Rice growers and spraying contractors with small wet fields need a crop-spraying quadcopter. A tractor sinks there, and a worker with a knapsack walks through the spray. One pilot brings the aircraft in a small van, readies it without tools, and refills it and changes its batteries many times a day. It lands on banks and tracks. It lives with sun, dust, rain, pesticide and fertiliser, and is rinsed with a low-pressure hose each evening. The satellite receiver, which includes a compass, needs a clear view of the sky.

We expect to sell 150 a year. The parts, with their share of tooling, should cost no more than €3,000 per aircraft.

| Need | Target or limit |
|---|---|
| Liquid carried | 10 litres |
| Spray | 2.4 L/min at 3 bar, over a 3 m swath with the outlets 1 m above the crop |
| Mass with batteries, tank empty | 15 kg |
| Thrust at full throttle | 140 N from each rotor |
| Supply, common to the customers' fleets | 44.4 V nominal |
| Hover with a full tank | 0.18 h, drawing 3.1 kW |
| Packed for the van | within 900 × 900 mm, 650 mm high |
| Landing with a full tank | 1 m/s, no lasting bend |
| Standing with a full tank | on a 25° bank, any way round |
| Careless handling | 30 N sideways at the highest point |
| Refilling | straight from a 32 mm hose, tank in place |
| Weather | 0 to 40 °C, rain, spray and rinsing |

## Design

**What the loads ask**

At 15 kg plus 10 litres, hover takes 245 N. I size for 65 N per rotor, 260 N in all, as sprayers gain weight. Full throttle gives 4 × 140 = 560 N.

- Arm: 140 N at a rotor 700 mm from the centre.
- Landing: ½ × 25 kg × (1 m/s)² = 12.5 J. For local strength I put twice the loaded weight on one skid end.

**Getting a 2.2 m aircraft into a van**

The 762 mm propellers stand 990 mm apart, so neighbouring discs clear by 228 mm. Over the diagonal blade tips the span is 2,162 mm. The arms and blades must fold.

| Choice | Taken | Alternative, and why it loses |
|---|---|---|
| Packing | Arms swing 135° sideways at 377 mm from the centre | Folding down: a pod's rim would hang 323 + 44 = 367 mm below an arm that is 359 mm up, so it hits the ground |
| Arm lock | Threaded sleeve over the joint | Pin alone: 45 N m over its 13.85 mm knuckle is 3.3 kN, and any play reaches the rotor |
| Spray | A nozzle under each rotor | A separate boom needs its own folds and adds mass |
| Arm tube | 7075-T6 aluminium | Carbon fibre saves about 0.25 kg over four arms, but works against the cost aim |
| Frame plates | Phenolic laminate, 3 mm | Aluminium doubles the lower plate from about 0.46 to 0.93 kg and conducts beside live terminals |

**Arms that lock without play**

The tubes are 35 × 1 mm. At the outer frame clamp, 140 N × 0.5 m = 70 N m; over a section modulus of 883 mm³ that is 79 MPa. Each clamp has two rings 70 mm apart, so the inner ring holds about 1 kN. A dog-point screw sets the tube's depth and levels its motor before the clamp is pinched.

At the hinge the moment is 140 N × 0.323 m = 45 N m. The sleeve is an M42 × 1.5 union nut. Its 20° cone draws the outer half against flat stop faces, and the couple over about 30 mm is 1.5 kN. Sleeves, blades, caps and straps need no tools, but whether a bare hand preloads the faces enough to keep them shut isn't shown: the torque must be worked out, and the grip enlarged if it is too high. The 5 mm pin only guides the fold. Two disc springs brake it with an estimated 1.4 N m, still to be tested. Unscrewed, the sleeve slides out until rivet heads stop it.

**Rotors**

| Per rotor | Needed | Available |
|---|---|---|
| Torque, full hover | 2.3 N m at 2,700 rpm | 3.3 N m continuous |
| Torque, full throttle | 5 N m | 5.5 N m peak |
| Speed | 4,000 rpm | 100 rpm/V × 44.4 V = 4,440 rpm unloaded |

Drive is direct, from a bought stator and magnet ring in our own base and bell. Two sealed stainless 6901 bearings carry the shaft, and a circlip under the lower one passes lift to the base. The speed controller sits in the pod, so two power wires, not three motor phases, run through the arm.

Blades pivot 35 mm from the shaft. The bolt clamps a steel bush, not the nylon, and a wave spring sets the folding friction. Spin holds the blades out.

**Liquid low, batteries within reach**

The tank hangs between the legs on four clamps, with pump and flow meter beneath. The floor falls to a sump with the outlet. The filler neck stands behind the frame: its 62 mm mouth leaves about 42 mm open beyond the deck's edge, enough for the hose.

Two 22.2 V, 16 Ah packs in series lie in open bays beside the canopy, so they change without lifting it. The antenna stands on a mast, 95 mm above the packs, to keep its compass away from their current. At 561 mm it tops everything else, so its view of the sky is clear.

The pump is rated at 5 L/min. Four 110° nozzles spray 0.6 L/min each at 3 bar. Their fans lie across the flight path.

**Legs and skids**

Four 18 × 1.5 mm legs splay 20° to a 520 mm track. Posts above their sockets share the leg moment between both frame plates. The 496 mm skids end in foam sleeves.

**Materials and processes at 150 a year**

Moulds go only where shape demands them.

| Pieces | Material and process | What it asks of the shape |
|---|---|---|
| Frame plates, side panels | Phenolic laminate, routed | Flat, rounded inside corners |
| Arms, legs, skids | 7075-T6 tube, sawn and drilled | Straight, plain holes |
| Clamps, pods, leg sockets | 6061-T6, milled | Corners a cutter can reach |
| Hinge halves, sleeves, motor bases | 6061-T6, turned, then milled | Round outlines first |
| Bells; hubs | 7075-T6, turned; milled | As above |
| Blades, skid tees | PA6-GF30, injection moulded | Draft, even walls |
| Tank | HDPE, rotomoulded | Rounded corners, faced necks; brass inserts in blind sockets keep the wall unbroken |
| Canopy | ASA, thermoformed | 3° draft; the undercut chin is a separate panel |
| Camera fairings, tee hangers | PA12, printed | No tool for a few pieces |

Stators, magnet rings, controllers, pump, nozzles, fittings and packs are bought, as are the electronics apart from the power board.

**Wires inside, hoses outside**

Each arm's power and signal pairs run inside the tubes, through 22 mm openings in the hinge, gripped by rubber plugs at both ends. Each arm has its own 60 A fuse and none is shared, so a short in one arm does not cut the other three. The 8 mm hoses hang outside the arms, where a leak stays away from the wiring.

**Building and servicing**

1. Join hinge halves, tubes and sleeves; build motors onto pods; fit the drop rods.
2. Fit clamps, leg sockets, posts and power board to the lower plate, then legs and skids.
3. Raise the equipped tank from below, insert the arms and close the frame.
4. Grease the plugs, connect and test without propellers, seal the terminals with neutral-cure silicone, then fit cover, packs, canopy and propellers.

Four clamp screws hold the tank. A pod comes off without unsoldering because the loom's plugs pass the hinge.

**Check against the brief**

| Target | Verdict |
|---|---|
| 10 litres | To be tested by filling; the tank's lobes add up to about 11 litres |
| 2.4 L/min, 3 bar | To be tested; pump rated 5 L/min, spray circuit laid out for 3.5 bar |
| 3 m swath | To be tested; 0.99 + 2 × 1 m × tan 55° = 3.8 m before downwash |
| 15 kg | Missed: estimated 16.2 kg plus 0.5 kg of wires and hoses; carbon-fibre arms would recover only 0.25 of the 1.7 kg excess. Question to the buyer: may it weigh 16.7 kg, plus any growth of the packs, and draw the extra power that growth takes? |
| 140 N per rotor | To be tested; the estimated torque leaves only a tenth, and speed margin shrinks as the packs drain: 42 V × 100 rpm/V = 4,200 rpm unloaded, so speed under load must be worked out, and winding or propeller changed if it falls short |
| 44.4 V | Met: 2 × 22.2 V |
| 0.18 h at 3.1 kW | To be tested; 80% of 710 Wh ÷ 3.1 kW = 0.18 h, with no spare, and the real mass raises hover thrust to 262 N, so larger packs, sized from the measured draw, must restore a margin, with the mast raised to keep the antenna 95 mm above them |
| Packed size | Height met, 573 mm; plan about 800 × 730 mm, to be tested with hose loops |
| 1 m/s landing | To be tested; 13.4 J at the real mass, legs estimated to spring back from 22 J, but one skid's pair from only 11 J, so landing on one skid, and twice the weight on its end, must be worked out, and the legs thickened if they yield |
| 25° bank | To be tested; about 38° with the centre of mass estimated 320 mm up; the foam must grip with tan 25° = 0.47, or get studs |
| 30 N knock | To be tested at the canopy; the 5 mm mast sees 1.5 N m ÷ 12.3 mm³ = 122 MPa, but if the ASA creeps under its nut, the base's 4.6 mm stud neck sees 2.3 N m ÷ 9.6 mm³ = 240 MPa, near the 276 of 6061-T6, so the stud must become A4-80 stainless steel, which hardly disturbs the compass |
| 32 mm hose | Met: about 42 mm open |
| Weather | To be tested; bearings sealed, speed controllers potted, pods drained, but the centre frame is only splash-proof, so its power board is coated, its terminals lie under silicone, its plugs are packed with grease, and its other electronics are bought sealed, with a membrane vent for the barometer; the packs come off before the rinse, and their inlets need rubber caps, which aren't in the model yet; controller temperature in sun at 40 °C must be worked out, and dust in the motors and pesticide and fertiliser on plastics and hoses tested |
| €3,000 | Not costed: parts and tooling must be quoted before release; served by aluminium tube, phenolic plates and few moulds |

Three more weak spots could hurt someone. A quadcopter cannot stay up after losing a rotor, so its flight controller arms only with a satellite fix and inside a fence that the pilot has drawn 15 m clear of people, himself included. In flight it keeps to 6 m/s and 5 m of height, and stops at the fence: braking at 3 m/s² takes 6 m, and a fall from there lasts 1 s and carries 6 m more. The folded arm bends its loom to about 9 mm radius, where 14 mm is advisable, so that loom needs a folding test; as a broken core stops a rotor, the hinge openings must first be reworked, and the loom given more slack, to reach 14 mm. There is no stop button: the pilot disarms by radio, then unplugs the packs. On the ground a stray command could start a rotor beside his hands, so the four rotors and the pump get no pulses until 30 s after he has held down the button in the status lamp, at the frame's edge. To reach it his arm passes between two discs, and at 1 m/s he then needs 15 s to walk 15 m clear. Each disarming restores the block, and on the ground a lost radio link disarms. In the air the controller ignores the button.

**Grounded by its looms**

The model that follows still has the tight hinge openings, and they hold up its release. It has neither larger packs nor a taller mast; these and the mass wait for the buyer and the hover test.

design.py (build123d, millimetres) builds the pieces and their assembly, and ends with product, the parts list, where each made piece names the folder of its shop programs. Its other words: bodies: what moves as one, the first standing still; joins: how the copies of a body hold; joints: a tree, each at 0 in the pose drawn; stops: copies that meet at the end of a range; order: each copy with the way it comes from, and how far; show: about six seconds of the product at work; carries: the load of its use; yearly: how many are made in a year; spec: the ratings, loads, sizes and flows of such a product; drives: what moves each axis; tools: tool points with their payload; balances: it walks, flies, swims or balances; harnesses: wires and cables with their ends, holds and runs, cut to length; tolerances: datums, sizes and fits that matter, by piece. Part 1 of 3:

FILE: design.py
"""Crop-spraying quadcopter, 10 litres: folding arms, four direct-drive rotors, a nozzle under each."""
import functools
import math

from build123d import *


CLEAR = {3: 3.4, 4: 4.5, 6: 6.6}  # ISO 273 medium holes
LOCKNUTS = {3: (5.5, 2.4, 4), 6: (10, 4, 6)}  # flats, hexagon's height, whole height: ISO 10511 M3, DIN 985 M6
BOND = 0.1  # play of a bonded seat
LEAD_IN = 0.5
MILLED_R = 3.2  # inside corners

# Centre frame; the nose is toward -X
ARM_Z, FRAME_GAP, PLATE_T = 359, 48, 3
FLOOR_Z, CEILING_Z = ARM_Z - FRAME_GAP / 2, ARM_Z + FRAME_GAP / 2
BELLY_Z, DECK_Z = FLOOR_Z - PLATE_T, CEILING_Z + PLATE_T
FRAME_HALF, FRAME_FLAT, PLATE_R = 170, 124, 8
FRAME_SIDE = [(-FRAME_HALF, FRAME_FLAT), (-FRAME_FLAT, FRAME_HALF), (FRAME_FLAT, FRAME_HALF), (FRAME_HALF, FRAME_FLAT)]
LOWER_PLAN = [(-222, 18), (-FRAME_HALF, 40), *FRAME_SIDE]
UPPER_PLAN = [(-219, 54), *FRAME_SIDE, (215, 46)]
OPENING = (172, 152, 14)  # access opening: length, width, corner
COVER, COVER_T, COVER_RISE, COVER_HOLES = (208, 152, 24), 1.5, 20, (96, 30)
POST, POST_OUT, POST_TAP = 8, 162, 9
PANEL, PANEL_T = (236, 47, 2), 1.5
CABLE_HOLES, CABLE_HOLE_D = [(-30, -146), (-140, -25)], 20
CLAMP_AT, CLAMP_W, CLAMP_T = (130, 200), 64, 10  # the two rings of an arm clamp, from the centre
BRIDGE_W, BRIDGE_H, BRIDGE_R = 41, 22, 8.5  # the bars that carry the arm's moment from ring to ring
CLAMP_SCREW_Y, CLAMP_TAP, PINCH_Y, PINCH_SEAT, PINCH_TAP, SLIT, HEAD_ROOM = 27.5, 8.5, 21.5, 13, 9, 2.5, 5.8

# Arms; X runs outward along each
ARM_ANGLES, MOTOR_AT, HINGE_AT = (45, 135, 225, 315), 700, 377
TUBE_D, TUBE_WALL, TUBE_ROOT = 35, 1, 118
TUBE_SEAT = TUBE_D + 0.05
STOP_SCREW, STOP_L, DOG_D, DOG_L, KEY_PLAY = 5, 8, 3.5, 2.5, 0.1  # a dog point in the tube sets the arm's length and levels its motor
LOOM_D, LOOM_Z, ROOT_PLUG_L = 9, 5, 10  # rubber plugs grip the motor's loom at both ends of the arm
FOLD, PIN_Y, PIN_D, PIN_L, KNUCKLE_R, KNUCKLE_ROOM = 135, 12, 5, 24, 5.5, 8.5
PIN_SPOT_D, PIN_PLAY, PIN_PRESS, FORK_SLOT, FORK_SLOT_Y = 7, 0.03, 0.02, 15, 4
DISC_D, DISC_BORE, DISC_T, DISC_RISE, DISC_ROOM = 10, 5.2, 0.5, 0.25, 1.15  # two nested disc springs, 1.1 high between the anodised faces, press with 500 N and brake the fold with 1.4 N m
KNUCKLE_FACES = {-1: FORK_SLOT / 2, 1: FORK_SLOT / 2 - DISC_ROOM}  # below and above the tube's axis
KNUCKLE_BAND = 0.02  # plus or minus, on the four faces that set the disc springs' room
BARREL_D, SPIGOT_D, HINGE_BORE, HINGE_WEB, WAY_D, WAY_Y, WAY_EDGE = 39.92, TUBE_D - 2 * TUBE_WALL - 2 * BOND, 29, 11, 22, -5.5, 1
FORK_END, FORK_TUBE, FORK_COLLAR, FORK_RIVET, COLLAR_D, RIVET_D, RIVET_HOLE = -72, -42, -22, -52, 46, 4, 4.1
# The sleeve is a union nut: it screws onto the fork (M42x1.5), and its cone draws the tongue against the stop faces.
# Sleeve and faces carry the arm's 45 N m as a couple of 1.5 kN, and the pin only guides the fold
LOCK_D, LOCK_PITCH, THREAD_FROM, THREAD_TO, LOCK_RELIEF, LOCK_TRAVEL = 42, 1.5, -19.5, -9.5, 4, 49.5
CONE_D, CONE_AT, CONE_ANGLE, TONGUE_BARREL, TONGUE_NECK, TONGUE_TUBE, TONGUE_END = 39.5, 25, 20, 16, 35.6, 34, 95
RING_GROOVE_D, RING_GROOVE_W, RING_AT, LOCK_CORD = 36, 2.65, 20, 2  # a greased O-ring, squeezed 0.2 over the last two turns only, keeps the sleeve from shaking loose
TONGUE_RIVET = TONGUE_TUBE + LOCK_TRAVEL + RIVET_D  # its head stops the withdrawn sleeve
SLEEVE_D, SLEEVE_MOUTH, SLEEVE_BORE, SLEEVE_LAND, SLEEVE_TAIL = 50, FORK_COLLAR + 1, 40.4, 39.6, 36
FLUTES, FLUTE_R, FLUTE_DEPTH = 12, 6.5, 1.8
CONE_RUN = 0.5 / math.tan(math.radians(CONE_ANGLE))  # length of the cone for each mm of diameter
# Turned outlines are (diameter, place along the axis)
FORK_TURNED = [(SPIGOT_D - 1, FORK_END), (SPIGOT_D, FORK_END + 1), (SPIGOT_D, FORK_TUBE), (37, FORK_TUBE), (39, FORK_COLLAR - 8), (COLLAR_D, FORK_COLLAR - 4), (COLLAR_D, FORK_COLLAR),
               (BARREL_D, FORK_COLLAR), (BARREL_D, THREAD_FROM), (LOCK_D, THREAD_FROM), (LOCK_D, THREAD_TO - 1), (BARREL_D, THREAD_TO), (BARREL_D, KNUCKLE_R)]
TONGUE_TURNED = [(BARREL_D, -KNUCKLE_R), (BARREL_D, TONGUE_BARREL - 1), (CONE_D, TONGUE_BARREL), (CONE_D, CONE_AT), (TONGUE_NECK, CONE_AT + (CONE_D - TONGUE_NECK) * CONE_RUN),
                 (TONGUE_NECK, TONGUE_TUBE - 1), (TUBE_D, TONGUE_TUBE), (SPIGOT_D, TONGUE_TUBE), (SPIGOT_D, TONGUE_END - 1), (SPIGOT_D - 1, TONGUE_END)]
SLEEVE_TURNED = [(COLLAR_D - 1, SLEEVE_MOUTH), (COLLAR_D, SLEEVE_MOUTH + LEAD_IN), (COLLAR_D, -11), (SLEEVE_D, -8.5), (SLEEVE_D, 25), (43, TONGUE_TUBE)]
SLEEVE_BORED = [(LOCK_D + 1, SLEEVE_MOUTH), (LOCK_D, SLEEVE_MOUTH + LEAD_IN), (LOCK_D, THREAD_TO), (LOCK_D + 0.4, THREAD_TO), (LOCK_D + 0.4, THREAD_TO + LOCK_RELIEF),
                (SLEEVE_BORE, THREAD_TO + LOCK_RELIEF), (SLEEVE_BORE, TONGUE_BARREL), (SLEEVE_LAND, TONGUE_BARREL + 2),
                *((d, CONE_AT + (CONE_D - d) * CONE_RUN) for d in (SLEEVE_LAND, SLEEVE_TAIL)), (SLEEVE_TAIL, TONGUE_TUBE)]

# Motor pod; Z from the arm's axis
POD_D, POD_BOTTOM, POD_TOP, POD_ROOF, POD_WALL, POD_BLEND = 88, -15, 8, 5, 2, 8
NECK_D, NECK_FROM, NECK_SEAT, NECK_TO, LUG_HALF, LUG_H, LUG_BLEND = 42, -88, -49, -46, 28, 12, 6.5
LUG_SCREWS, LUG_Y, LUG_SEAT, LUG_SPOT_D, CLOCK_X = (-81, -65), 23.5, 5, 6.5, -72
NECK_SLIT, SAW_D, SAW_END = 1.5, 40, (-68, 35)  # the slit runs out with the saw's arc
LEAD_HOLE_D, LEAD_HOLE_Z, PHASE_HOLE_D, PHASE_BUNDLE_D, VENT_AT = 18, -4.5, 14, 8, 30
POD_BOSS_D, POD_BOSS_AT, POD_BOSS_ANGLES, POD_TAP, POD_INNER_R = 8, 39.5, (60, 120, 240, 300), 8, 5.5
MOTOR_SCREW_AT, MOTOR_SCREW_ANGLES = 36, (30, 150, 210, 330)
LID_T, GROOVE_W, GROOVE_DEPTH, GROOVE_RADII, GROOVE_HALF = 4, 3, 1.2, (19.5, 24, 28.5, 33), 130  # cooling grooves
LID_Z = POD_BOTTOM - LID_T
LID_TURNED = [(POD_D - 2, LID_Z), (POD_D, LID_Z + 1), (POD_D, POD_BOTTOM)]
LAMP_X, LAMP, LAMP_SCREW, LAMP_LEAD_X, LAMP_LEAD_D = -32, (22, 30, 10), (-27, 10), -35, 6
DRAIN_D, DRAIN_ANGLES = 3, (0, 150, 210)
ESC_FROM, ESC_TO, ESC_W, ESC_H = -22, 18, 52, 15
GAP_PAD_T, CUSHION_T = 1, 5  # foam keeps the controller off the warm roof and presses it onto the grooved cover
ESC_X, ESC_UNDER = (ESC_FROM + ESC_TO) / 2, POD_BOTTOM + GAP_PAD_T

# Motor: 8120 stator, two 6901 bearings (12 x 24 x 6)
BASE_TOP, STATOR_SEAT, TOWER_TOP, TOWER_D, TOWER_BORE, BASE_VENT_D = 13, 16, 35, 30, 21, 20
DUCT_W, DUCT_H = 16, 3  # each vent of the base opens through its rim, to let air in and water out
BEARING_D, BEARING_SEAT, BEARING_W, SHAFT_D, LOWER_BEARING = 24, 24.03, 6, 12, 12  # the outer rings are set in retaining compound, so that they cannot creep in the aluminium
WAVE_D, WAVE_BORE, WAVE_H = 23.6, 20, 1.5  # a wave spring under the upper one takes up the stack and preloads both with 65 N while it cures
SPACER_D, SPACER_BORE = 15, 12.1  # between the inner rings: the press force passes through it, not through the balls
UPPER_BEARING = TOWER_TOP - BEARING_W
STATOR_D, STACK_FROM, STACK_H, STATOR_SLOTS, POLES, AIR_GAP = 81, 16, 20, 36, 42, 0.5
RING_FROM, RING_TO, RING_BORE, BELL_UNDER, BELL_TOP, BELL_VENT_D, BELL_VENT_AT = 14, 41.5, 85, 39.5, 44, 14, 34
JOURNAL_D, SHAFT_SEAT, SHAFT_PRESS, SHAFT_HEAD_D, SHAFT_HEAD_H, SHAFT_END = 12.005, 12.5, 0.04, 16, 3, 9  # journal 12 k5, ground; the seat is reamed
CLIP_GROOVE_D, CLIP_GROOVE_W = 11.5, 1.1  # DIN 471 for a 12 mm shaft
BASE_TURNED = [(POD_D - 1, POD_TOP), (POD_D, POD_TOP + LEAD_IN), (POD_D, BASE_TOP - LEAD_IN), (POD_D - 1, BASE_TOP), (34, BASE_TOP), (34, STATOR_SEAT), (TOWER_D - 0.05, STATOR_SEAT),
               (TOWER_D - 0.05, TOWER_TOP - LEAD_IN), (TOWER_D - 1, TOWER_TOP)]
BASE_BORED = [(BEARING_D + 1, POD_TOP), (BEARING_SEAT, POD_TOP + LEAD_IN), (BEARING_SEAT, LOWER_BEARING + BEARING_W), (TOWER_BORE, LOWER_BEARING + BEARING_W), (TOWER_BORE, UPPER_BEARING - WAVE_H),
              (BEARING_SEAT, UPPER_BEARING - WAVE_H), (BEARING_SEAT, TOWER_TOP - LEAD_IN), (BEARING_D + 1, TOWER_TOP)]
BELL_TURNED = [(15.6, TOWER_TOP), (15.6, 37), (42, 37), (47, BELL_UNDER), (RING_BORE - 1, BELL_UNDER), (RING_BORE - 0.05, BELL_UNDER + LEAD_IN), (RING_BORE - 0.05, RING_TO), (POD_D, RING_TO),
               (POD_D, BELL_TOP - 1.5), (POD_D - 3, BELL_TOP)]
BELL_BORED = [(SHAFT_SEAT, TOWER_TOP), (SHAFT_SEAT, BELL_TOP - LEAD_IN), (SHAFT_SEAT + 1, BELL_TOP)]
SHAFT_TURNED = [(SHAFT_D - 1, SHAFT_END), (JOURNAL_D, SHAFT_END + LEAD_IN), (JOURNAL_D, TOWER_TOP + LEAD_IN), (SHAFT_SEAT + SHAFT_PRESS, TOWER_TOP + 1.5), (SHAFT_SEAT + SHAFT_PRESS, BELL_TOP),
                (SHAFT_HEAD_D - 0.05, BELL_TOP), (SHAFT_HEAD_D - 0.05, BELL_TOP + SHAFT_HEAD_H - LEAD_IN), (SHAFT_HEAD_D - 1, BELL_TOP + SHAFT_HEAD_H)]

# Folding propeller, 30 x 11 inch: 65 N and 2.3 N m at 2,700 rpm in a full hover, 140 N and 5 N m at 4,000 rpm
# Blades are paired within 0.1 g, and each bell and propeller is balanced on a mandrel before it is fitted
PROP_D, PROP_ANGLES, SPINS = 762, (85, 75, 0, 28), (-1, 1, -1, 1)  # 1 is anticlockwise from above
PIVOT_AT, PIVOT_D, PIVOT_HOLE, HUB_W, HUB_BLOCK, HUB_T, HUB_PLATE_T, HUB_SQUARE = 35, 6, 6.1, 28, (38, 36, 3), 8, 4, 22
ROOT_D, ROOT_T, ROOT_L, ROOT_WEB, ROOT_RIB, BLADE_LAND, BLADE_SWING = 28, 9, 21, 4, 3.5, 0.7, 97  # the eye carries 2.2 kN at 4,000 rpm
WASHER_D, WASHER_T, BLADE_SPRING_D, BLADE_SPRING_H = 24, 0.5, 18, 1  # a wave spring sets the blade's friction, whatever the bolt's torque
NUT_POCKET, NUT_SUNK = (10.2, 14, MILLED_R), 5.5  # holds a DIN 985 M6 nut by its flats, over a vent of the bell
HUB_GAP = ROOT_T + 2 * WASHER_T + BLADE_SPRING_H
BLADE_Z = BELL_TOP + HUB_T + WASHER_T + ROOT_T / 2
# from the pivot, leading edge, chord, pitch angle, thickness, rise
BLADE = [(8, 13.5, 27, 0, 5, 0), (26, 14, 29, 2, 4.8, 0), (52, 18, 47, 14, 4.6, 0.5), (82, 22, 64, 15, 4.5, 1), (130, 23, 65, 13, 4.3, 2.5), (190, 22, 60, 11, 3.8, 5),
         (250, 19, 51, 9, 3.1, 9), (300, 15, 41, 8, 2.5, 13), (328, 11, 32, 7, 2.1, 15), (PROP_D / 2 - PIVOT_AT, 7, 23, 7, 1.8, 17)]
CAMBER, AEROFOIL = 0.045, ((0, 0), (0.06, 0.5), (0.16, 0.85), (0.33, 1), (0.5, 0.9), (0.75, 0.53), (1, 0))  # shares of chord and thickness
SHANK_L, SHANK = 2 * ROOT_L, ((0, 0), (0.05, 0.55), (0.2, 0.95), (0.5, 1), (0.8, 0.95), (0.95, 0.55), (1, 0))  # an oval as wide as the root, centred on the blade's pull
BUSH_D, BUSH_L, ROOT_HOLE = 10, HUB_GAP, 10.2  # bolt and lock nut clamp hub, bush and plate solid

# Drop rod and nozzle; Z from the arm's axis
ROD_D, ROD_TOP, ROD_END, ROD_SLOT, ROD_SLOT_Z = 15, -29, -190, (20, 7), -86
ROD_WALL, NOZZLE_SCREW_Z, NOZZLE_SCREW_AT, NOZZLE_SCREW_ANGLES = 1.5, ROD_END + 6, 13.5, (-45, 45)
SOCKET_END, SOCKET_FLANGE, SOCKET_SCREW_AT = -72, -27, 12.5
SOCKET_TURNED = [(17.5, SOCKET_END), (18.5, SOCKET_END + 1), (18.5, SOCKET_FLANGE), (31, SOCKET_FLANGE), (32, SOCKET_FLANGE + LEAD_IN), (32, LID_Z)]
SOCKET_BORED = [(ROD_D + BOND + 1, SOCKET_END), (ROD_D + BOND, SOCKET_END + LEAD_IN), (ROD_D + BOND, ROD_TOP), (ROD_D - 1.5, ROD_TOP), (ROD_D - 1.5, LID_Z)]
FEED_D, FEED_BEND_Z, FEED_BEND_R, FEED_ANGLE, FEED_REACH, COUPLER_L, PUSH_IN = 6, -100, 18, 45, 26, 36, 12
NOZZLE_PORT = ROD_END + 8  # mouth of the nozzle's 6 mm push-in port, inside the rod
FEED_FOOT = NOZZLE_PORT - PUSH_IN
VALVE_Z, CAP_Z, TIP_Z = -211, -230, -251

# Landing gear; Z runs up each leg from the skid's axis
LEG_D, LEG_WALL, LEG_X, SPLAY, TRACK = 18, 1.5, 65, 20, 520  # the legs spring back from 22 J, and a full landing at 1 m/s has 12.5
SKID_D, SKID_L, FOAM_D, FOAM_L, PLUG_D = 20, 496, 30, 126, 18.5
LEG_REACH = (BELLY_Z - FOAM_D / 2) / math.cos(math.radians(SPLAY))
LEG_FOOT, LEG_SEAT, LEG_BOLT, TEE_BOLT = 10.5, 10, 30, 24
LEG_BLOCK, LEG_BLOCK_T, LEG_BOSS_D, LEG_BOSS_L, LEG_SCREW_X, LEG_SCREW_Y = (38, 28, 4), 11, 24, 46, 14.5, (-9, 5)
LEG_SEAT_D = LEG_D + 0.05
# A leg post stands on each socket's outer screws and shares the leg's moment between both plates
POST_ALONG, LEG_TOP_Y = LEG_X + LEG_SCREW_X, TRACK / 2 - LEG_REACH * math.sin(math.radians(SPLAY))
LEG_POST_FROM, LEG_POST_W, LEG_POST_FOOT, WINDOW_D, WINDOW_Y, WINDOW_Z = LEG_TOP_Y - POST_OUT - POST / 2, 35, 6, 18, sum(LEG_SCREW_Y) / 2, 2
TEE_WALL, TEE_HALF, TEE_H, DRAFT = 2.5, 19, 36, 0.6
TANK_CLAMP_AT, TANK_CLAMP_D, TANK_LUG, TANK_SCREW_X, TANK_OFF = 283, 25, (9, 22, -7), 17, 18  # lug

# Tank: four rounded lobes. A facet is a point and the bearing and rise of its outward normal
TANK_WALL, TANK_R, TANK_HALF, CHINE_Z, BILGE = 3, 12, 151, 235, 60
# Loose pins in the mould leave blind sockets in an unbroken wall; the knurled inserts are pressed in hot instead of being moulded in
INSERT_D, INSERT_L, INSERT_HEAD, INSERT_FLANGE, INSERT_PRESS, SOCKET_DEPTH, BOSS_ROOT = 8, 11, 10, 1, 0.08, 12, 0.8
SHOULDER = (Pos(0, TRACK / 2, FOAM_D / 2) * Rot(SPLAY, 0, 0) * Pos(0, -TANK_OFF - INSERT_FLANGE, TANK_CLAMP_AT)).position
KEEL_Z, SUMP_Z, FILLER_X, FILLER_Z, FILLER_TILT = 177, 163, 224, 322, 8
HULL = [(0, TANK_HALF, 250, 90, 0), (*SHOULDER, 90, SPLAY), (0, 0, 321, 90, 88), (0, TANK_HALF, CHINE_Z, 90, -BILGE), (0, 0, 196, 90, -88), (-173, 0, 234, 178, 13), (-157, 0, 304, 175, 70),
        (-173, 0, 232, 178, -44), (-115, TANK_HALF, 240, 138, 8), (168, 0, 240, 2, 4), (130, TANK_HALF, 240, 40, 4), (168, 0, 220, 2, -45)]
KEEL = [(0, 0, KEEL_Z, 0, -90), (0, 86, 200, 90, -35), (-127, 0, 185, 178, -44), (-152, 0, 220, 178, 0), (0, 0, 240, 0, 90), (70, 0, 200, 0, 0)]
SUMP = [(0, 0, SUMP_Z, 0, -90), (0, 91, 200, 90, -33), (10, 0, SUMP_Z, 178, -68), (-40, 0, 200, 180, 0), (143, 0, SUMP_Z, 2, -36), (128, 91, 200, 38, -22), (0, 0, 295, 0, 90), (194, 0, 230, 2, 0),
        (128, 91, 200, 72, 3)]
SNOUT = [(191, 0, 227, 3, -56), (281, 0, 300, 2, 0), (FILLER_X, 0, FILLER_Z, 0, 90 - FILLER_TILT), (0, 0, 329, 90, 88), (170, 0, 329, 175, 75), (FILLER_X, 58, 300, 72, 0), (263, 41, 300, 38, 0),
         (FILLER_X, 58, 280, 60, -42), (100, 0, 300, 180, 0), (0, 0, 215, 0, -90)]
FILLER_D, FILLER_H, FILLER_MOUTH, OUTLET_X, OUTLET_D, OUTLET_H, OUTLET_MOUTH = 76, 17, 62, 86, 48, 27, 25
NECK_PITCH, RIDGE_FROM, RIDGE_TURNS, RIDGE_H, RIDGE_TIP, RIDGE_ANGLE, CAP_PLAY = 4, -9.5, 1.5, 1.5, 0.6, 60, 0.5  # moulded neck thread
GASKET_FREE, GASKET_T, GASKET_OVER = 3, 2, 2.5  # sponge as cut and as 100 N squeeze it; wider than the neck, it stays behind the cap's thread
RIM_STOCK = 0.5  # faced off each neck
G14_D, G14_PITCH = 13.16, 1.337  # G1/4 outlet
STRAINER_D, STRAINER_FLANGE, STRAINER_PRESS, STRAINER_SEAT, CAP_RELIEF = 24, 42, 0.08, 1, 5
# Caps; Z runs outward from the neck's end
FILLER_CAP = [(88, -14), (90, -13), (90, 4), (86, 6), (24, 6), (22, 9)]
OUTLET_CAP = [(59, -12), (60, -11.5), (60, 5), (58, 6), (32, 6), (30, 16)]
CAP_FLUTES, CAP_FLUTE_DEPTH, BREATHER_D = 16, 1.5, 6  # the vent lets air in and no liquid out
SPARE_INSERTS = [(x, s) for x in (-25, 25) for s in (14, 58)]  # along the tank, down the bilge

# Spray circuit
PUMP_Z, PUMP_TOP, PORT_X, OUTLET_RISE, ELBOW_Z = 142, 167, -84, 35, 97
PUMP_PLATE, PUMP_PLATE_X, SHEET_T, PUMP_MOUNTS, PUMP_SCREWS = (72, 96, 8), -68, 2, (28, 40), [(x, y) for x in (-88, -64) for y in (-18, 18)]
METER_DOWN, METER_EAR, METER_HALF, METER_AXIS = 34, 17, 26, 13
TEE_X, TEE_Y, TEE_Z, TEE_REACH, FITTING_D, HOSE_D = (PORT_X, -136), 178, 298, 22, 14, 8
HANGER_T, HANGER_OFF, HANGER_Y = 8, 16, 134
HOSE_ENTRY = {8: 16, 10: 19}  # depth of a push-in port, by the hose's size
HOSE_TIES, ARM_HOSES = (520, 590), (560, 91, 315, 528)  # ties from the centre; lengths up to the first tie

# Canopy: a drafted skirt under a dome of elliptic sections (x, half width, top). Widths
CANOPY_WALL, CANOPY_DRAFT, CANOPY_R, CREASE_R, DOME_BASE, BAY_Y, RIM_GAP = 2, 3, 12, 6, 380, 88, 0.3
CANOPY_PLAN = [(-236, 26), (-200, 76), (-142, 120), (-104, 124), (-104, BAY_Y), (122, BAY_Y), (122, 124), (150, 120), (190, 85), (213, 42)]
DOME = [(-240, 84, 416), (-218, 100, 441), (-188, 114, 459), (-158, 124, 473), (-112, 134, 487), (-56, 144, 494), (0, 151, 495), (57, 154, 493), (118, 152, 487), (152, 146, 479),
        (178, 138, 467), (200, 128, 448), (218, 118, 424)]
CHIN_X, CHIN_LEAN, CHIN_PANEL = -220, 30, (48, 23, 31)  # the chin is a panel of its own, as a formed shell has no undercut
BRACKET_SIDES, BRACKET_W, BRACKET_FOOT, BRACKET_H, BRACKET_HOLE, BRACKET_T = ((1, 0.22), (8, 0.35)), 12, 22, 20, 14, 3  # side of the plan, share along it
CAMERA_D, CAMERA_L, CAMERA_SUNK, CAMERA_HOLE_D = 15, 24, 11, 10
# Fairings: face x, lens z, way it looks, sections (behind the face, half width, top)
NOSE_FAIRING = (-224, 459, -1, [(0, 13, 471), (18, 13, 471), (44, 9, 464)])
TAIL_FAIRING = (151, 492, 1, [(0, 13, 504), (21, 13, 504), (40, 9, 489)])
CAMERA_HOLE_BACK = 22
MAST_X, PAD_Z, PAD_D, MAST_D, MAST_SUNK, MAST_BASE_H, ANTENNA_Z, ANTENNA_D, ANTENNA_H, GROMMET_OFF, GROMMET_D = 60, 496, 42, 5, 18, 27, 561, 66, 12, 15, 7
MAST_PLATE_D, MAST_PLATE_T = 38, 3  # spreads a knock on the mast over the pad
MAST_BASE_TURNED = [(4.6, -13), (6, -12.3), (6, -2), (4.6, -2), (4.6, 0), (18, 0), (18, 2.5), (11, 5), (9, MAST_BASE_H)]
SEAT_TURNED, SEAT_SUNK = [(9, -11), (11, -7), (40, -2), (40, 0)], 8

# Batteries and electronics
BATTERY, BATTERY_X, BATTERY_Y, BATTERY_PAD_T, BATTERY_CAP = (196, 65, 76), -1, 126, 4, 7
STRAP_X, STRAP_W, STRAP_T, BUCKLE_DOWN = (-58, 47), 16, 1.5, 22  # a loop of 298 and 80 of overlap
INLET_X, INLET_Y, INLET_EAR, INLET_H, PLUG = 108, 144, 18, 14, (12, 25, 30)  # AS150 panel plugs; width, length and height of the pack's plug
BOARD, BOARD_T, BOARD_RISE, BOARD_HOLES, SOCKET_AT, BOARD_INLET_Y = (130, 124, 16), 2, 6, (24, 52), 62, 53
TERMINAL_X, TERMINAL_W, TERMINAL_H, TERMINAL_HOLE, LUG_T = 9, 10, 6, 5.3, 1.2  # M5 terminals for the ring lugs of the battery leads
TERMINAL_PIN_D, TERMINAL_PITCH = 1.85, 4.435  # solder holes of a REDCUBE WP-THRBU terminal
BOARD_TOP = FLOOR_Z + BOARD_RISE + BOARD_T
CONTROLLER, CONTROLLER_PAD_T = (72, 48, 23), 3
RECEIVER, RECEIVER_AT, POWER_MODULE, POWER_MODULE_AT = (50, 36, 14), (-130, 18), (52, 38, 15), (132, 0)
RADIO_AT, RADIO_HOLE_D, STATUS_AT, RANGER_AT = (2, -152), 10, (-60, -FRAME_HALF), (-207, 0)


# ---------------------------------------------------------------- helpers

def heading(bearing, rise=0):
    a, e = math.radians(bearing), math.radians(rise)
    return Vector(math.cos(a) * math.cos(e), math.sin(a) * math.cos(e), math.sin(e))


def around(radius, angles):
    return [tuple(heading(a) * radius)[:2] for a in angles]


def corners(x, y):
    return [(x, y), (-x, y), (-x, -y), (x, -y)]


def both_sides(half):
    return [*((x, -y) for x, y in half), *half[::-1]]


def spot(place, *point):
    return (place * Pos(*point)).position


def way(place, *direction):
    return spot(place, *direction) - place.position


def facing(point, direction):
    return Plane(point, z_dir=direction).location


def turn(outside, inside=None, axis=Axis.Z, mode=Mode.ADD):
    """Revolves a turned outline, with its bore, about X or Z."""
    inside = inside or [(0, outside[0][1]), (0, outside[-1][1])]
    points = [(d / 2, s) if axis == Axis.Z else (s, d / 2) for d, s in [*outside, *inside[::-1]]]
    with BuildSketch(Plane.XZ) as half:
        Polygon(*points, align=None)
    revolve(half.sketch, axis, mode=mode)


def boss(d, start, direction, length, mode=Mode.ADD):
    with Locations(facing(start, direction)):
        Cylinder(d / 2, length, align=(Align.CENTER, Align.CENTER, Align.MIN), mode=mode)


def bore(d, start, direction, depth):
    boss(d, start, direction, depth, Mode.SUBTRACT)


def holes(d, points, top, depth):
    for x, y in points:
        bore(d, (x, y, top), DOWN, depth)


def tapped(d, start, direction, depth):
    """A blind thread, with its core hole three pitches deeper."""
    bore(d, start, direction, depth)
    bore(d - PITCH[d], start, direction, depth + 3 * PITCH[d])


def slab(length, width, radius, z, height, at=(0, 0), mode=Mode.ADD):
    with BuildSketch(Plane.XY.offset(z)) as plan:
        with Locations(at):
            RectangleRounded(length, width, radius)
    extrude(plan.sketch, height, mode=mode)


def hexagon(flats, z, height, mode=Mode.ADD):
    with BuildSketch(Plane.XY.offset(z)) as plan:
        RegularPolygon(flats / 2, 6, major_radius=False)
    extrude(plan.sketch, height, mode=mode)


def ring(outside, inside, z, height):
    with BuildPart() as part:
        boss(outside, (0, 0, z), UP, height)
        bore(inside, (0, 0, z), UP, height)
    return part.part


UP, DOWN, OUT, IN, LEFT, RIGHT = (0, 0, 1), (0, 0, -1), (1, 0, 0), (-1, 0, 0), (0, 1, 0), (0, -1, 0)
PITCH = {3: 0.5, 4: 0.7, 5: 0.8, 6: 1}
FLIP = Rot(180, 0, 0)

# ---------------------------------------------------------------- places

ARMS = [Pos(0, 0, ARM_Z) * Rot(0, 0, a) for a in ARM_ANGLES]
CLAMPS = [arm * Pos(r, 0, 0) for arm in ARMS for r in CLAMP_AT]
HINGES = [arm * Pos(HINGE_AT, 0, 0) for arm in ARMS]
MOTORS = [arm * Pos(MOTOR_AT, 0, 0) for arm in ARMS]
ROTORS = [motor * Rot(0, 0, p - a) for motor, p, a in zip(MOTORS, PROP_ANGLES, ARM_ANGLES)]
PIVOTS = [rotor * Rot(0, 0, a) * Pos(PIVOT_AT, 0, BLADE_Z) for rotor in ROTORS for a in (0, 180)]
NOZZLES = [motor * Rot(0, 0, 180 * (a > 180) - a) for motor, a in zip(MOTORS, ARM_ANGLES)]
SOCKET_HOLES, HUB_HOLES = around(SOCKET_SCREW_AT, (0, 120, 240)), corners(HUB_SQUARE / 2, HUB_SQUARE / 2)
BASE_VENTS, BELL_VENTS = around(VENT_AT, range(0, 360, 60)), around(BELL_VENT_AT, range(0, 360, 36))
FEED_END = Pos(-FEED_BEND_R, 0, FEED_BEND_Z) * Rot(0, -FEED_ANGLE, 0) * Pos(FEED_BEND_R, 0, FEED_REACH)
SKIDS = [Rot(0, 0, a) * Pos(0, -TRACK / 2, FOAM_D / 2) * Rot(-SPLAY, 0, 0) for a in (0, 180)]
LEGS = [skid * Pos(x, 0, 0) for skid in SKIDS for x in (-LEG_X, LEG_X)]
TANK_CLAMPS = [leg * Pos(0, 0, TANK_CLAMP_AT) * Rot(0, 180 * (k % 2), 0) for k, leg in enumerate(LEGS)]
SIDES = [Rot(0, 0, a) for a in (0, 90, 180, 270)]
POSTS = [side * Pos(x, -POST_OUT, ARM_Z) for side in SIDES for x in (-POST_ALONG, POST_ALONG)]
CLAMP_HOLES = [tuple(spot(clamp, 0, y, 0))[:2] for clamp in CLAMPS for y in (-CLAMP_SCREW_Y, CLAMP_SCREW_Y)]
EDGE_POSTS = POSTS[2:4] + POSTS[6:]
LEG_POSTS = [side * Pos(x, -LEG_TOP_Y, ARM_Z) for side in SIDES[::2] for x in (-POST_ALONG, POST_ALONG)]
FRAME_HOLES = CLAMP_HOLES + [tuple(post.position)[:2] for post in EDGE_POSTS]
DECK_HOLES = FRAME_HOLES + [tuple(spot(post, 0, WINDOW_Y, 0))[:2] for post in LEG_POSTS]
KEY_HOLES = [tuple(spot(clamp, 0, PINCH_Y, 0))[:2] for clamp in CLAMPS] + around(CLAMP_AT[0], ARM_ANGLES)
WINDOWS = [facing((POST_ALONG - POST / 2, side * (LEG_TOP_Y - WINDOW_Y), ARM_Z + WINDOW_Z), OUT) for side in (-1, 1)]
LEG_SCREWS = [Rot(SPLAY, 0, 0) * Pos(x, y, 0) for x in (-LEG_SCREW_X, LEG_SCREW_X) for y in LEG_SCREW_Y]
LEG_HOLES = [tuple((leg * Pos(0, 0, LEG_REACH) * screw).position)[:2] for leg in LEGS for screw in LEG_SCREWS]
FILLER = Pos(FILLER_X, 0, FILLER_Z) * Rot(0, FILLER_TILT, 0) * Pos(0, 0, FILLER_H)
OUTLET = Pos(OUTLET_X, 0, SUMP_Z - OUTLET_H) * FLIP
BILGES = [Rot(0, 0, a) * Plane((0, -TANK_HALF, CHINE_Z), OUT, heading(-90, -BILGE)).location for a in (0, 180)]
METER = BILGES[0] * Pos(PORT_X, -METER_DOWN, 0)
PUMP_POSTS = [(PUMP_PLATE_X + x, y) for x, y in corners(*PUMP_MOUNTS)]
PUMP_OUTLET = facing(Vector(PORT_X, -20, PUMP_Z - 8) + heading(-90, OUTLET_RISE) * 26, heading(-90, OUTLET_RISE))
PUMP_INLET = facing((PORT_X + 24, 38, PUMP_Z - 12), OUT)
ELBOW = Pos(OUTLET_X, 0, ELBOW_Z) * Rot(0, 0, 165)
INSERTS = [*(clamp * facing((TANK_SCREW_X, TANK_OFF + INSERT_FLANGE, 0), RIGHT) for clamp in TANK_CLAMPS), *(Pos(x, y, KEEL_Z) * FLIP for x, y in PUMP_POSTS),
           *(METER * Pos(x, 0, 0) for x in (-METER_EAR, METER_EAR)), *(bilge * Pos(x, -s, 0) for bilge in BILGES for x, s in SPARE_INSERTS)]
TEES = [Pos(TEE_X[0], -TEE_Y, TEE_Z) * FLIP, Pos(TEE_X[1], -TEE_Y, TEE_Z) * Rot(-70, 0, 0), Pos(TEE_X[1], TEE_Y, TEE_Z) * Rot(70, 0, 0)]
HANGERS = [Pos(TEE_X[0] - HANGER_OFF, -TEE_Y, TEE_Z), Pos(TEE_X[1] + HANGER_OFF, -TEE_Y, TEE_Z), Pos(TEE_X[1] + HANGER_OFF, TEE_Y, TEE_Z) * Rot(0, 0, 180)]
HANGER_HOLES = [tuple(spot(hanger, 0, TEE_Y - HANGER_Y, 0))[:2] for hanger in HANGERS]
BATTERIES = [Pos(BATTERY_X, y, DECK_Z + BATTERY_PAD_T) for y in (-BATTERY_Y, BATTERY_Y)]
STRAPS = [Pos(x, side * BATTERY_Y, 0) * Rot(0, 0, 90 + 90 * side) for side in (-1, 1) for x in STRAP_X]
INLETS = [Pos(INLET_X, y, DECK_Z) for y in (-INLET_Y, INLET_Y)]
INLET_HOLES = [tuple(spot(inlet, 0, y, 0))[:2] for inlet in INLETS for y in (-INLET_EAR, INLET_EAR)]
TERMINALS = [(x, y) for y in (-BOARD_INLET_Y, BOARD_INLET_Y) for x in (-TERMINAL_X, TERMINAL_X)]
TERMINAL_NETS = {"J5": "VBAT", "J6": "MID", "J9": "MID", "J10": "GND"}  # plus and minus of each pack
CHIN = Plane((CHIN_X, 0, DECK_Z), RIGHT, heading(180, -CHIN_LEAN))


def bracket_place(side, share, hand):
    """On the deck, at the inside of the canopy's skirt, with X pointing inward."""
    a, b = (Vector(x, hand * y, DECK_Z) for x, y in CANOPY_PLAN[side:side + 2])
    inward = (b - a).normalized().cross(Vector(UP)) * hand
    return Plane(a + (b - a) * share + inward * CANOPY_WALL, inward, UP).location


BRACKETS = [bracket_place(side, share, hand) for side, share in BRACKET_SIDES for hand in (-1, 1)]
BRACKET_HOLES = [tuple(spot(bracket, BRACKET_HOLE, 0, 0))[:2] for bracket in BRACKETS]
SKIRT_SCREW = Rot(0, CANOPY_DRAFT, 0) * facing((-CANOPY_WALL, 0, BRACKET_HOLE), IN)


# ---------------------------------------------------------------- centre frame

def make_lower_plate():
    with BuildPart() as part:
        with BuildSketch() as plan:
            Polygon(*both_sides(LOWER_PLAN), align=None)
            fillet(plan.vertices(), PLATE_R)
        extrude(amount=PLATE_T)
        holes(CLEAR[3], FRAME_HOLES + LEG_HOLES + HANGER_HOLES + corners(*BOARD_HOLES), PLATE_T, PLATE_T)
        holes(CABLE_HOLE_D, CABLE_HOLES, PLATE_T, PLATE_T)
        holes(RADIO_HOLE_D, [RADIO_AT], PLATE_T, PLATE_T)
    return part.part


def make_upper_plate():
    with BuildPart() as part:
        with BuildSketch() as plan:
            Polygon(*both_sides(UPPER_PLAN), align=None)
            fillet(plan.vertices(), PLATE_R)
            RectangleRounded(*OPENING, mode=Mode.SUBTRACT)
            with Locations(*STRAPS), GridLocations(0, BATTERY[1] + 4, 1, 2):
                SlotOverall(STRAP_W + 5, 4, mode=Mode.SUBTRACT)
            with Locations((INLET_X, -INLET_Y), (INLET_X, INLET_Y)):
                RectangleRounded(PLUG[0] + 1, PLUG[1] + 1, 2, mode=Mode.SUBTRACT)
        extrude(amount=PLATE_T)
        holes(CLEAR[3], DECK_HOLES + KEY_HOLES + INLET_HOLES + BRACKET_HOLES + corners(*COVER_HOLES), PLATE_T, PLATE_T)
    return part.part


def make_access_cover():
    with BuildPart() as part:
        slab(*COVER, 0, COVER_T)
        holes(CLEAR[3], corners(*COVER_HOLES), COVER_T, COVER_T)
    return part.part


def make_side_panel():
    with BuildPart() as part:
        slab(*PANEL, 0, PANEL_T)
        holes(CLEAR[3], [(-POST_ALONG, 0), (POST_ALONG, 0)], PANEL_T, PANEL_T)
    return part.part


def make_edge_post():
    with BuildPart() as part:
        Box(POST, POST, FRAME_GAP)
        for end in (-1, 1):
            tapped(3, (0, 0, end * FRAME_GAP / 2), (0, 0, -end), POST_TAP)
        bore(3, (0, -POST / 2, 0), LEFT, POST)
    return part.part


def make_leg_post():
    top = FRAME_GAP / 2
    with BuildPart() as part:
        with Locations((0, LEG_POST_FROM + LEG_POST_W / 2, 0)):
            Box(POST, LEG_POST_W, FRAME_GAP)
        bore(WINDOW_D, (-POST / 2, WINDOW_Y, WINDOW_Z), OUT, POST)
        holes(HEAD_ROOM, [(0, y) for y in LEG_SCREW_Y], top, FRAME_GAP - LEG_POST_FOOT)
        holes(CLEAR[3], [(0, y) for y in LEG_SCREW_Y], top, FRAME_GAP)
        tapped(3, (0, WINDOW_Y, top), DOWN, POST_TAP)
        bore(3, (0, LEG_POST_FROM, 0), LEFT, LEG_SCREW_Y[0] - LEG_POST_FROM)
    return part.part


def make_arm_clamp():
    (inner, outer), top = CLAMP_AT, FRAME_GAP / 2
    with BuildPart() as part:
        with BuildSketch() as plan:
            with Locations(((inner + outer) / 2, 0)):
                Rectangle(outer - inner, BRIDGE_W)
                with GridLocations(outer - inner, 0, 2, 1):
                    Rectangle(CLAMP_T, CLAMP_W)
            fillet([v for v in plan.vertices() if abs(v.Y) < CLAMP_W / 2 - 1], BRIDGE_R)
        extrude(amount=top, both=True)
        with Locations(*[((inner + outer) / 2, 0, z) for z in (-top, top)]):
            Box(outer - inner - CLAMP_T, CLAMP_W, FRAME_GAP - BRIDGE_H, mode=Mode.SUBTRACT)
        mouth = outer + CLAMP_T / 2
        turn([(TUBE_SEAT, inner - CLAMP_T), (TUBE_SEAT, mouth - LEAD_IN), (TUBE_SEAT + 1, mouth)], axis=Axis.X, mode=Mode.SUBTRACT)
        with Locations(((inner + outer) / 2, CLAMP_W / 2, 0)):
            Box(outer, CLAMP_W, SLIT, mode=Mode.SUBTRACT)
        for x in CLAMP_AT:
            for y, end in corners(CLAMP_SCREW_Y, 1):
                tapped(3, (x, y, end * top), (0, 0, -end), CLAMP_TAP)
            bore(HEAD_ROOM, (x, PINCH_Y, PINCH_SEAT), UP, top)
            bore(CLEAR[3], (x, PINCH_Y, 0), UP, top)
            tapped(3, (x, PINCH_Y, 0), DOWN, PINCH_TAP)
        holes(STOP_SCREW, [(inner, 0)], top, top)
    return part.part


# ---------------------------------------------------------------- arms

def arm_tube(start, end):
    boss(TUBE_D, (start, 0, 0), OUT, end - start)
    bore(TUBE_D - 2 * TUBE_WALL, (start, 0, 0), OUT, end - start)


def make_inner_tube():
    with BuildPart() as part:
        arm_tube(TUBE_ROOT, HINGE_AT + FORK_TUBE)
        holes(RIVET_HOLE, [(HINGE_AT + FORK_RIVET, 0)], TUBE_D, 2 * TUBE_D)
        holes(DOG_D + KEY_PLAY, [(CLAMP_AT[0], 0)], TUBE_D, TUBE_D)
    return part.part


def make_outer_tube():
    with BuildPart() as part:
        arm_tube(HINGE_AT + TONGUE_TUBE, MOTOR_AT + NECK_SEAT)
        holes(RIVET_HOLE, [(HINGE_AT + TONGUE_RIVET, 0)], TUBE_D, 2 * TUBE_D)
        holes(3 + KEY_PLAY, [(MOTOR_AT + CLOCK_X, 0)], TUBE_D, TUBE_D)
    return part.part


def knuckle_plan(side, end):
    """Stop face, knuckle and folding face of the hinge half on that side of the joint."""
    slope = heading(90 - FOLD / 2) * COLLAR_D
    with BuildSketch() as plan:
        points = [(0, -COLLAR_D), (end, -COLLAR_D), (end, PIN_Y + slope.Y), (side * slope.X, PIN_Y + slope.Y), (0, PIN_Y)]
        Polygon(*points[::side], align=None)
        with Locations((0, PIN_Y)):
            Circle(KNUCKLE_R)
        fillet([v for v in plan.vertices() if math.hypot(v.X, v.Y - PIN_Y) < KNUCKLE_ROOM and abs(v.Y - PIN_Y) > 1], MILLED_R)
    return plan.sketch


def knuckle(side, end):
    """Shapes the hinge end of a turned blank, with its cable way and pin seats."""
    extrude(knuckle_plan(side, end), COLLAR_D, both=True, mode=Mode.INTERSECT)
    bore(HINGE_BORE, (end, 0, 0), (-side, 0, 0), abs(end) - HINGE_WEB)
    bore(WAY_D, (-side * KNUCKLE_R, WAY_Y, 0), (side, 0, 0), KNUCKLE_R + HINGE_WEB + 1)
    bore(WAY_D + 2 * WAY_EDGE, (0, WAY_Y, 0), (-side, 0, 0), KNUCKLE_R)
    with Locations(facing((side * WAY_EDGE / 2, WAY_Y, 0), (side, 0, 0))):
        Cone(WAY_D / 2 + WAY_EDGE, WAY_D / 2, WAY_EDGE, mode=Mode.SUBTRACT)
    for up in (-1, 1):
        bore(PIN_SPOT_D, (0, PIN_Y, up * PIN_L / 2), (0, 0, up), PIN_L)


def make_hinge_fork():
    with BuildPart() as part:
        turn(FORK_TURNED, axis=Axis.X)
        knuckle(-1, FORK_END)
        with BuildSketch(Plane.YZ.offset(-KNUCKLE_ROOM)):
            with Locations((FORK_SLOT_Y + BARREL_D / 4, 0)):
                SlotCenterToCenter(BARREL_D / 2, FORK_SLOT)
        extrude(amount=2 * KNUCKLE_ROOM, mode=Mode.SUBTRACT)
        holes(PIN_D - PIN_PRESS, [(0, PIN_Y)], PIN_L, 2 * PIN_L)
        holes(RIVET_HOLE, [(FORK_RIVET, 0)], TUBE_D, 2 * TUBE_D)
    return part.part


def make_hinge_tongue():
    with BuildPart() as part:
        turn(TONGUE_TURNED, axis=Axis.X)
        add(Rot(0, 90, 0) * ring(COLLAR_D, RING_GROOVE_D, RING_AT, RING_GROOVE_W), mode=Mode.SUBTRACT)
        knuckle(1, TONGUE_END)
        for up, face in KNUCKLE_FACES.items():
            bore(2 * KNUCKLE_ROOM, (0, PIN_Y, up * face), (0, 0, up), PIN_L)
        holes(PIN_D + PIN_PLAY, [(0, PIN_Y)], PIN_L, 2 * PIN_L)
        holes(RIVET_HOLE, [(TONGUE_RIVET, 0)], TUBE_D, 2 * TUBE_D)
    return part.part


def flutes(plane, d, depth, count):
    with BuildSketch(plane) as plan:
        with PolarLocations(d / 2 - depth + FLUTE_R, count, 180 / count):
            Circle(FLUTE_R)
    extrude(plan.sketch, d, both=True, mode=Mode.SUBTRACT)


def make_lock_sleeve():
    with BuildPart() as part:
        turn(SLEEVE_TURNED, SLEEVE_BORED, Axis.X)
        flutes(Plane.YZ, SLEEVE_D, FLUTE_DEPTH, FLUTES)
    return part.part


# ---------------------------------------------------------------- pods and motors

def make_motor_pod():
    with BuildPart() as part:
        with BuildSketch(Plane.XY.offset(POD_BOTTOM)) as plan:
            Circle(POD_D / 2)
            Rectangle(-NECK_TO, 2 * LUG_HALF, align=(Align.MAX, Align.CENTER))
            fillet([v for v in plan.vertices() if NECK_TO + 1 < v.X < 0], POD_BLEND)
        extrude(amount=POD_TOP - POD_BOTTOM)
        with BuildSketch(Plane.YZ.offset(NECK_FROM)) as neck:
            Circle(NECK_D / 2)
            Rectangle(2 * LUG_HALF, LUG_H)
            fillet([v for v in neck.vertices() if abs(v.X) < LUG_HALF - 1], LUG_BLEND)
        extrude(amount=NECK_TO - NECK_FROM)
        turn([(TUBE_SEAT + 1, NECK_FROM), (TUBE_SEAT, NECK_FROM + LEAD_IN), (TUBE_SEAT, NECK_SEAT)], axis=Axis.X, mode=Mode.SUBTRACT)
        with BuildSketch(Plane.XY.offset(POD_BOTTOM)) as room:
            Circle(POD_D / 2 - POD_WALL)
            with Locations(*around(POD_BOSS_AT, POD_BOSS_ANGLES)):
                Circle(POD_BOSS_D / 2, mode=Mode.SUBTRACT)
            fillet([v for v in room.vertices() if abs(v.Y) > 1], POD_INNER_R)
        extrude(amount=POD_ROOF - POD_BOTTOM, mode=Mode.SUBTRACT)
        bore(LEAD_HOLE_D, (NECK_SEAT, 0, LEAD_HOLE_Z), OUT, LEAD_HOLE_D)
        with BuildSketch():
            with Locations(*[(SAW_END[0] - SAW_D / 2, side * SAW_END[1]) for side in (-1, 1)]):
                SlotCenterToCenter(SAW_D, SAW_D)
        extrude(amount=NECK_SLIT / 2, both=True, mode=Mode.SUBTRACT)
        lugs = [(x, y) for x in LUG_SCREWS for y in (-LUG_Y, LUG_Y)]
        holes(LUG_SPOT_D, lugs, NECK_D / 2, NECK_D / 2 - LUG_SEAT)
        holes(CLEAR[3], lugs, LUG_SEAT, LUG_SEAT)
        holes(3, lugs, 0, LUG_H)
        holes(3, [(CLOCK_X, 0)], NECK_D / 2, NECK_D / 2)
        holes(CLEAR[4], around(MOTOR_SCREW_AT, MOTOR_SCREW_ANGLES), POD_TOP, POD_TOP - POD_ROOF)
        holes(PHASE_HOLE_D, [(VENT_AT, 0)], POD_TOP, POD_TOP - POD_ROOF)
        for x, y in around(POD_BOSS_AT, POD_BOSS_ANGLES):
            tapped(3, (x, y, POD_BOTTOM), UP, POD_TAP)
    return part.part


def make_pod_cover():
    with BuildPart() as part:
        turn(LID_TURNED)
        with BuildSketch(Plane.XY.offset(LID_Z)):
            for radius in GROOVE_RADII:
                with BuildLine(mode=Mode.PRIVATE) as path:
                    CenterArc((0, 0), radius, -GROOVE_HALF, 2 * GROOVE_HALF)
                SlotArc(path.edges()[0], GROOVE_W)
        extrude(amount=GROOVE_DEPTH, mode=Mode.SUBTRACT)
        holes(CLEAR[3], around(POD_BOSS_AT, POD_BOSS_ANGLES) + both_sides([LAMP_SCREW]), POD_BOTTOM, LID_T)
        holes(3, SOCKET_HOLES, POD_BOTTOM, LID_T)
        holes(LAMP_LEAD_D, [(LAMP_LEAD_X, 0)], POD_BOTTOM, LID_T)
        holes(DRAIN_D, around(POD_BOSS_AT, DRAIN_ANGLES), POD_BOTTOM, LID_T)
    return part.part


def make_motor_base():
    with BuildPart() as part:
        turn(BASE_TURNED, BASE_BORED)
        holes(BASE_VENT_D, BASE_VENTS, BASE_TOP, BASE_TOP - POD_TOP)
        with BuildSketch(Plane.XY.offset(POD_TOP)), PolarLocations(POD_D / 2, len(BASE_VENTS)):
            Rectangle(POD_D - 2 * VENT_AT, DUCT_W)
        extrude(amount=DUCT_H, mode=Mode.SUBTRACT)
        holes(4, around(MOTOR_SCREW_AT, MOTOR_SCREW_ANGLES), BASE_TOP, BASE_TOP - POD_TOP)
    return part.part


def make_motor_bell():
    with BuildPart() as part:
        turn(BELL_TURNED, BELL_BORED)
        holes(BELL_VENT_D, BELL_VENTS, BELL_TOP, BELL_TOP - TOWER_TOP)
        holes(4, HUB_HOLES, BELL_TOP, BELL_TOP - TOWER_TOP)
    return part.part


def make_motor_shaft():
    with BuildPart() as part:
        turn(SHAFT_TURNED)
        add(ring(SHAFT_D + 1, CLIP_GROOVE_D, LOWER_BEARING - CLIP_GROOVE_W, CLIP_GROOVE_W), mode=Mode.SUBTRACT)
    return part.part

def make_stator():
    with BuildPart() as part:
        turn([(50, STACK_FROM - 2), (76, STACK_FROM - 2), (78, STACK_FROM), (78, STACK_FROM + STACK_H), (76, STACK_FROM + STACK_H + 2), (52, STACK_FROM + STACK_H + 2)],
             [(48, STATOR_SEAT), (TOWER_D + 1, STATOR_SEAT), (TOWER_D, STATOR_SEAT + LEAD_IN), (TOWER_D, TOWER_TOP), (48, TOWER_TOP)])
        with BuildSketch(Plane.XY.offset(STACK_FROM)):
            with PolarLocations(STATOR_D / 2 - 1.5, STATOR_SLOTS):
                Rectangle(2.8, 5.4)
        extrude(amount=STACK_H)
    return part.part


def make_magnet_ring():
    with BuildPart() as part:
        add(ring(POD_D, RING_BORE, RING_FROM, RING_TO - RING_FROM))
        with BuildSketch(Plane.XY.offset(STACK_FROM)):
            with PolarLocations(STATOR_D / 2 + AIR_GAP + 1, POLES):
                Rectangle(2, 5)
        extrude(amount=STACK_H)
    return part.part


def make_circlip():  # drawn without its plier lugs
    with BuildPart() as part:
        add(ring(15.4, CLIP_GROOVE_D, LOWER_BEARING - 1, 1))
        with Locations((SHAFT_D / 2, 0, LOWER_BEARING)):
            Box(6, 1.5, 4, mode=Mode.SUBTRACT)
    return part.part


def make_bearing_outer():  # one ring with its balls and two rubber seals
    with BuildPart() as part:
        turn([(BEARING_D - 0.6, 0), (BEARING_D, 0.3), (BEARING_D, BEARING_W - 0.3), (BEARING_D - 0.6, BEARING_W)], [(16.4, 0), (16.4, BEARING_W)])
    return part.part


def make_bearing_spacer():
    return ring(SPACER_D, SPACER_BORE, LOWER_BEARING + BEARING_W, UPPER_BEARING - LOWER_BEARING - BEARING_W)


def make_wave_spring():  # drawn flat, at its working height
    return ring(WAVE_D, WAVE_BORE, UPPER_BEARING - WAVE_H, WAVE_H)


def make_speed_controller():
    with BuildPart() as part:
        slab(ESC_TO - ESC_FROM, ESC_W, 3, ESC_UNDER, ESC_H, (ESC_X, 0))
    return part.part


def make_gap_pad():
    with BuildPart() as part:
        slab(ESC_TO - ESC_FROM, ESC_W, 3, POD_BOTTOM, GAP_PAD_T, (ESC_X, 0))
    return part.part


def make_pod_cushion():
    with BuildPart() as part:
        slab(ESC_TO - ESC_FROM - 4, ESC_W - 4, 3, 0, CUSHION_T)
    return part.part


def make_lamp():
    with BuildPart() as part:
        slab(*LAMP[:2], 7, LID_Z - LAMP[2], LAMP[2], (LAMP_X, 0))
        fillet(part.faces().sort_by(Axis.Z)[0].edges(), 3)
        boss(LAMP_LEAD_D - 0.3, (LAMP_LEAD_X, 0, LID_Z), UP, LID_T)
        holes(3, both_sides([LAMP_SCREW]), LID_Z, 7)
    return part.part


# ---------------------------------------------------------------- propellers

def hub_plan(z, height):
    with BuildSketch(Plane.XY.offset(z)) as plan:
        SlotCenterToCenter(2 * PIVOT_AT, HUB_W)
        Polygon(*both_sides([(-PIVOT_AT, HUB_W / 2), (-HUB_BLOCK[0] / 2, HUB_BLOCK[1] / 2), (HUB_BLOCK[0] / 2, HUB_BLOCK[1] / 2), (PIVOT_AT, HUB_W / 2)]), align=None)
    extrude(plan.sketch, height)


def make_prop_hub():
    top = BELL_TOP + HUB_T + HUB_GAP
    with BuildPart() as part:
        hub_plan(BELL_TOP, HUB_T)
        slab(*HUB_BLOCK, BELL_TOP + HUB_T, HUB_GAP)
        turn([(SHAFT_HEAD_D + 1, BELL_TOP), (SHAFT_HEAD_D, BELL_TOP + LEAD_IN), (SHAFT_HEAD_D, top)], mode=Mode.SUBTRACT)
        holes(CLEAR[4], HUB_HOLES, top, HUB_T + HUB_GAP)
        holes(PIVOT_HOLE, around(PIVOT_AT, (0, 180)), BELL_TOP + HUB_T, HUB_T)
        for pivot in around(PIVOT_AT, (0, 180)):
            slab(*NUT_POCKET, BELL_TOP, NUT_SUNK, pivot, Mode.SUBTRACT)
    return part.part


def make_hub_plate():
    with BuildPart() as part:
        hub_plan(0, HUB_PLATE_T)
        holes(SHAFT_HEAD_D, [(0, 0)], HUB_PLATE_T, HUB_PLATE_T)
        holes(CLEAR[4], HUB_HOLES, HUB_PLATE_T, HUB_PLATE_T)
        holes(PIVOT_HOLE, around(PIVOT_AT, (0, 180)), HUB_PLATE_T, HUB_PLATE_T)
    return part.part


def blade_section(station):
    return AEROFOIL if station[0] > SHANK_L else SHANK


def mean_line(station):
    """From the leading to the trailing edge of an anticlockwise blade's section, as (y, z)."""
    span, lead, chord, angle, _, rise = station
    arch = 4 * CAMBER * chord * (span > SHANK_L)
    return [Vector(0, rise + arch * along * (1 - along)) + heading(angle) * (lead - along * chord) for along, _ in blade_section(station)]


@functools.cache
def make_blade_ccw():
    with BuildPart() as part:
        for station in BLADE:
            line = mean_line(station)
            with BuildSketch(Plane.YZ.offset(station[0])):
                with BuildLine():
                    for side in (0.5, -0.5):
                        Spline(*[point + Vector(0, side * (BLADE_LAND + full * (station[4] - BLADE_LAND))) for point, (_, full) in zip(line, blade_section(station))])
                    for edge in (line[0], line[-1]):
                        Line(edge - Vector(0, BLADE_LAND / 2), edge + Vector(0, BLADE_LAND / 2))
                make_face()
        loft()
        with BuildSketch() as root:
            Circle(ROOT_D / 2)
            Rectangle(ROOT_L, ROOT_D, align=(Align.MIN, Align.CENTER))
        extrude(amount=ROOT_T / 2, both=True, taper=2)
        holes(ROOT_HOLE, [(0, 0)], ROOT_T, 2 * ROOT_T)
        for side in (-1, 1):  # the root is cored from both faces, under the washers
            with BuildSketch(Plane.XY.offset(side * ROOT_WEB / 2)):
                offset(root.sketch, -ROOT_RIB, mode=Mode.ADD)
                Circle(ROOT_HOLE / 2 + ROOT_RIB, mode=Mode.SUBTRACT)
                Rectangle(ROOT_L, ROOT_RIB - 0.5, align=(Align.MIN, Align.CENTER), mode=Mode.SUBTRACT)
            extrude(amount=ROOT_T, dir=(0, 0, side), mode=Mode.SUBTRACT)
    return part.part


def make_blade_cw():
    with BuildPart() as part:
        mirror(make_blade_ccw(), Plane.XZ)
    return part.part


def make_blade_spring():  # drawn flat, at its working height
    return ring(BLADE_SPRING_D, ROOT_HOLE + 0.3, 0, BLADE_SPRING_H)


def make_blade_bush():
    return ring(BUSH_D, PIVOT_HOLE, 0, BUSH_L)


# ---------------------------------------------------------------- drop rods and nozzles

def make_rod_socket():
    with BuildPart() as part:
        turn(SOCKET_TURNED, SOCKET_BORED)
        holes(CLEAR[3], SOCKET_HOLES, LID_Z, LID_Z - SOCKET_FLANGE)
    return part.part


def make_drop_rod():
    with BuildPart() as part:
        add(ring(ROD_D, ROD_D - 2 * ROD_WALL, ROD_END, ROD_TOP - ROD_END))
        with BuildSketch(Plane.YZ):
            with Locations((0, ROD_SLOT_Z)):
                SlotOverall(*ROD_SLOT, rotation=90)
        extrude(amount=-ROD_D, mode=Mode.SUBTRACT)
        for angle in NOZZLE_SCREW_ANGLES:
            bore(CLEAR[3], (0, 0, NOZZLE_SCREW_Z), heading(angle), ROD_D)
    return part.part


def make_feed_hose():
    with BuildPart() as part:
        with BuildLine(Plane.XZ):
            Line((0, FEED_FOOT), (0, FEED_BEND_Z))
            bend = CenterArc((-FEED_BEND_R, FEED_BEND_Z), FEED_BEND_R, 0, FEED_ANGLE)
            Line(bend @ 1, bend @ 1 + (bend % 1) * (FEED_REACH + PUSH_IN))
        with BuildSketch(Plane.XY.offset(FEED_FOOT)):
            Circle(FEED_D / 2)
            Circle(FEED_D / 2 - 1, mode=Mode.SUBTRACT)
        sweep()
    return part.part
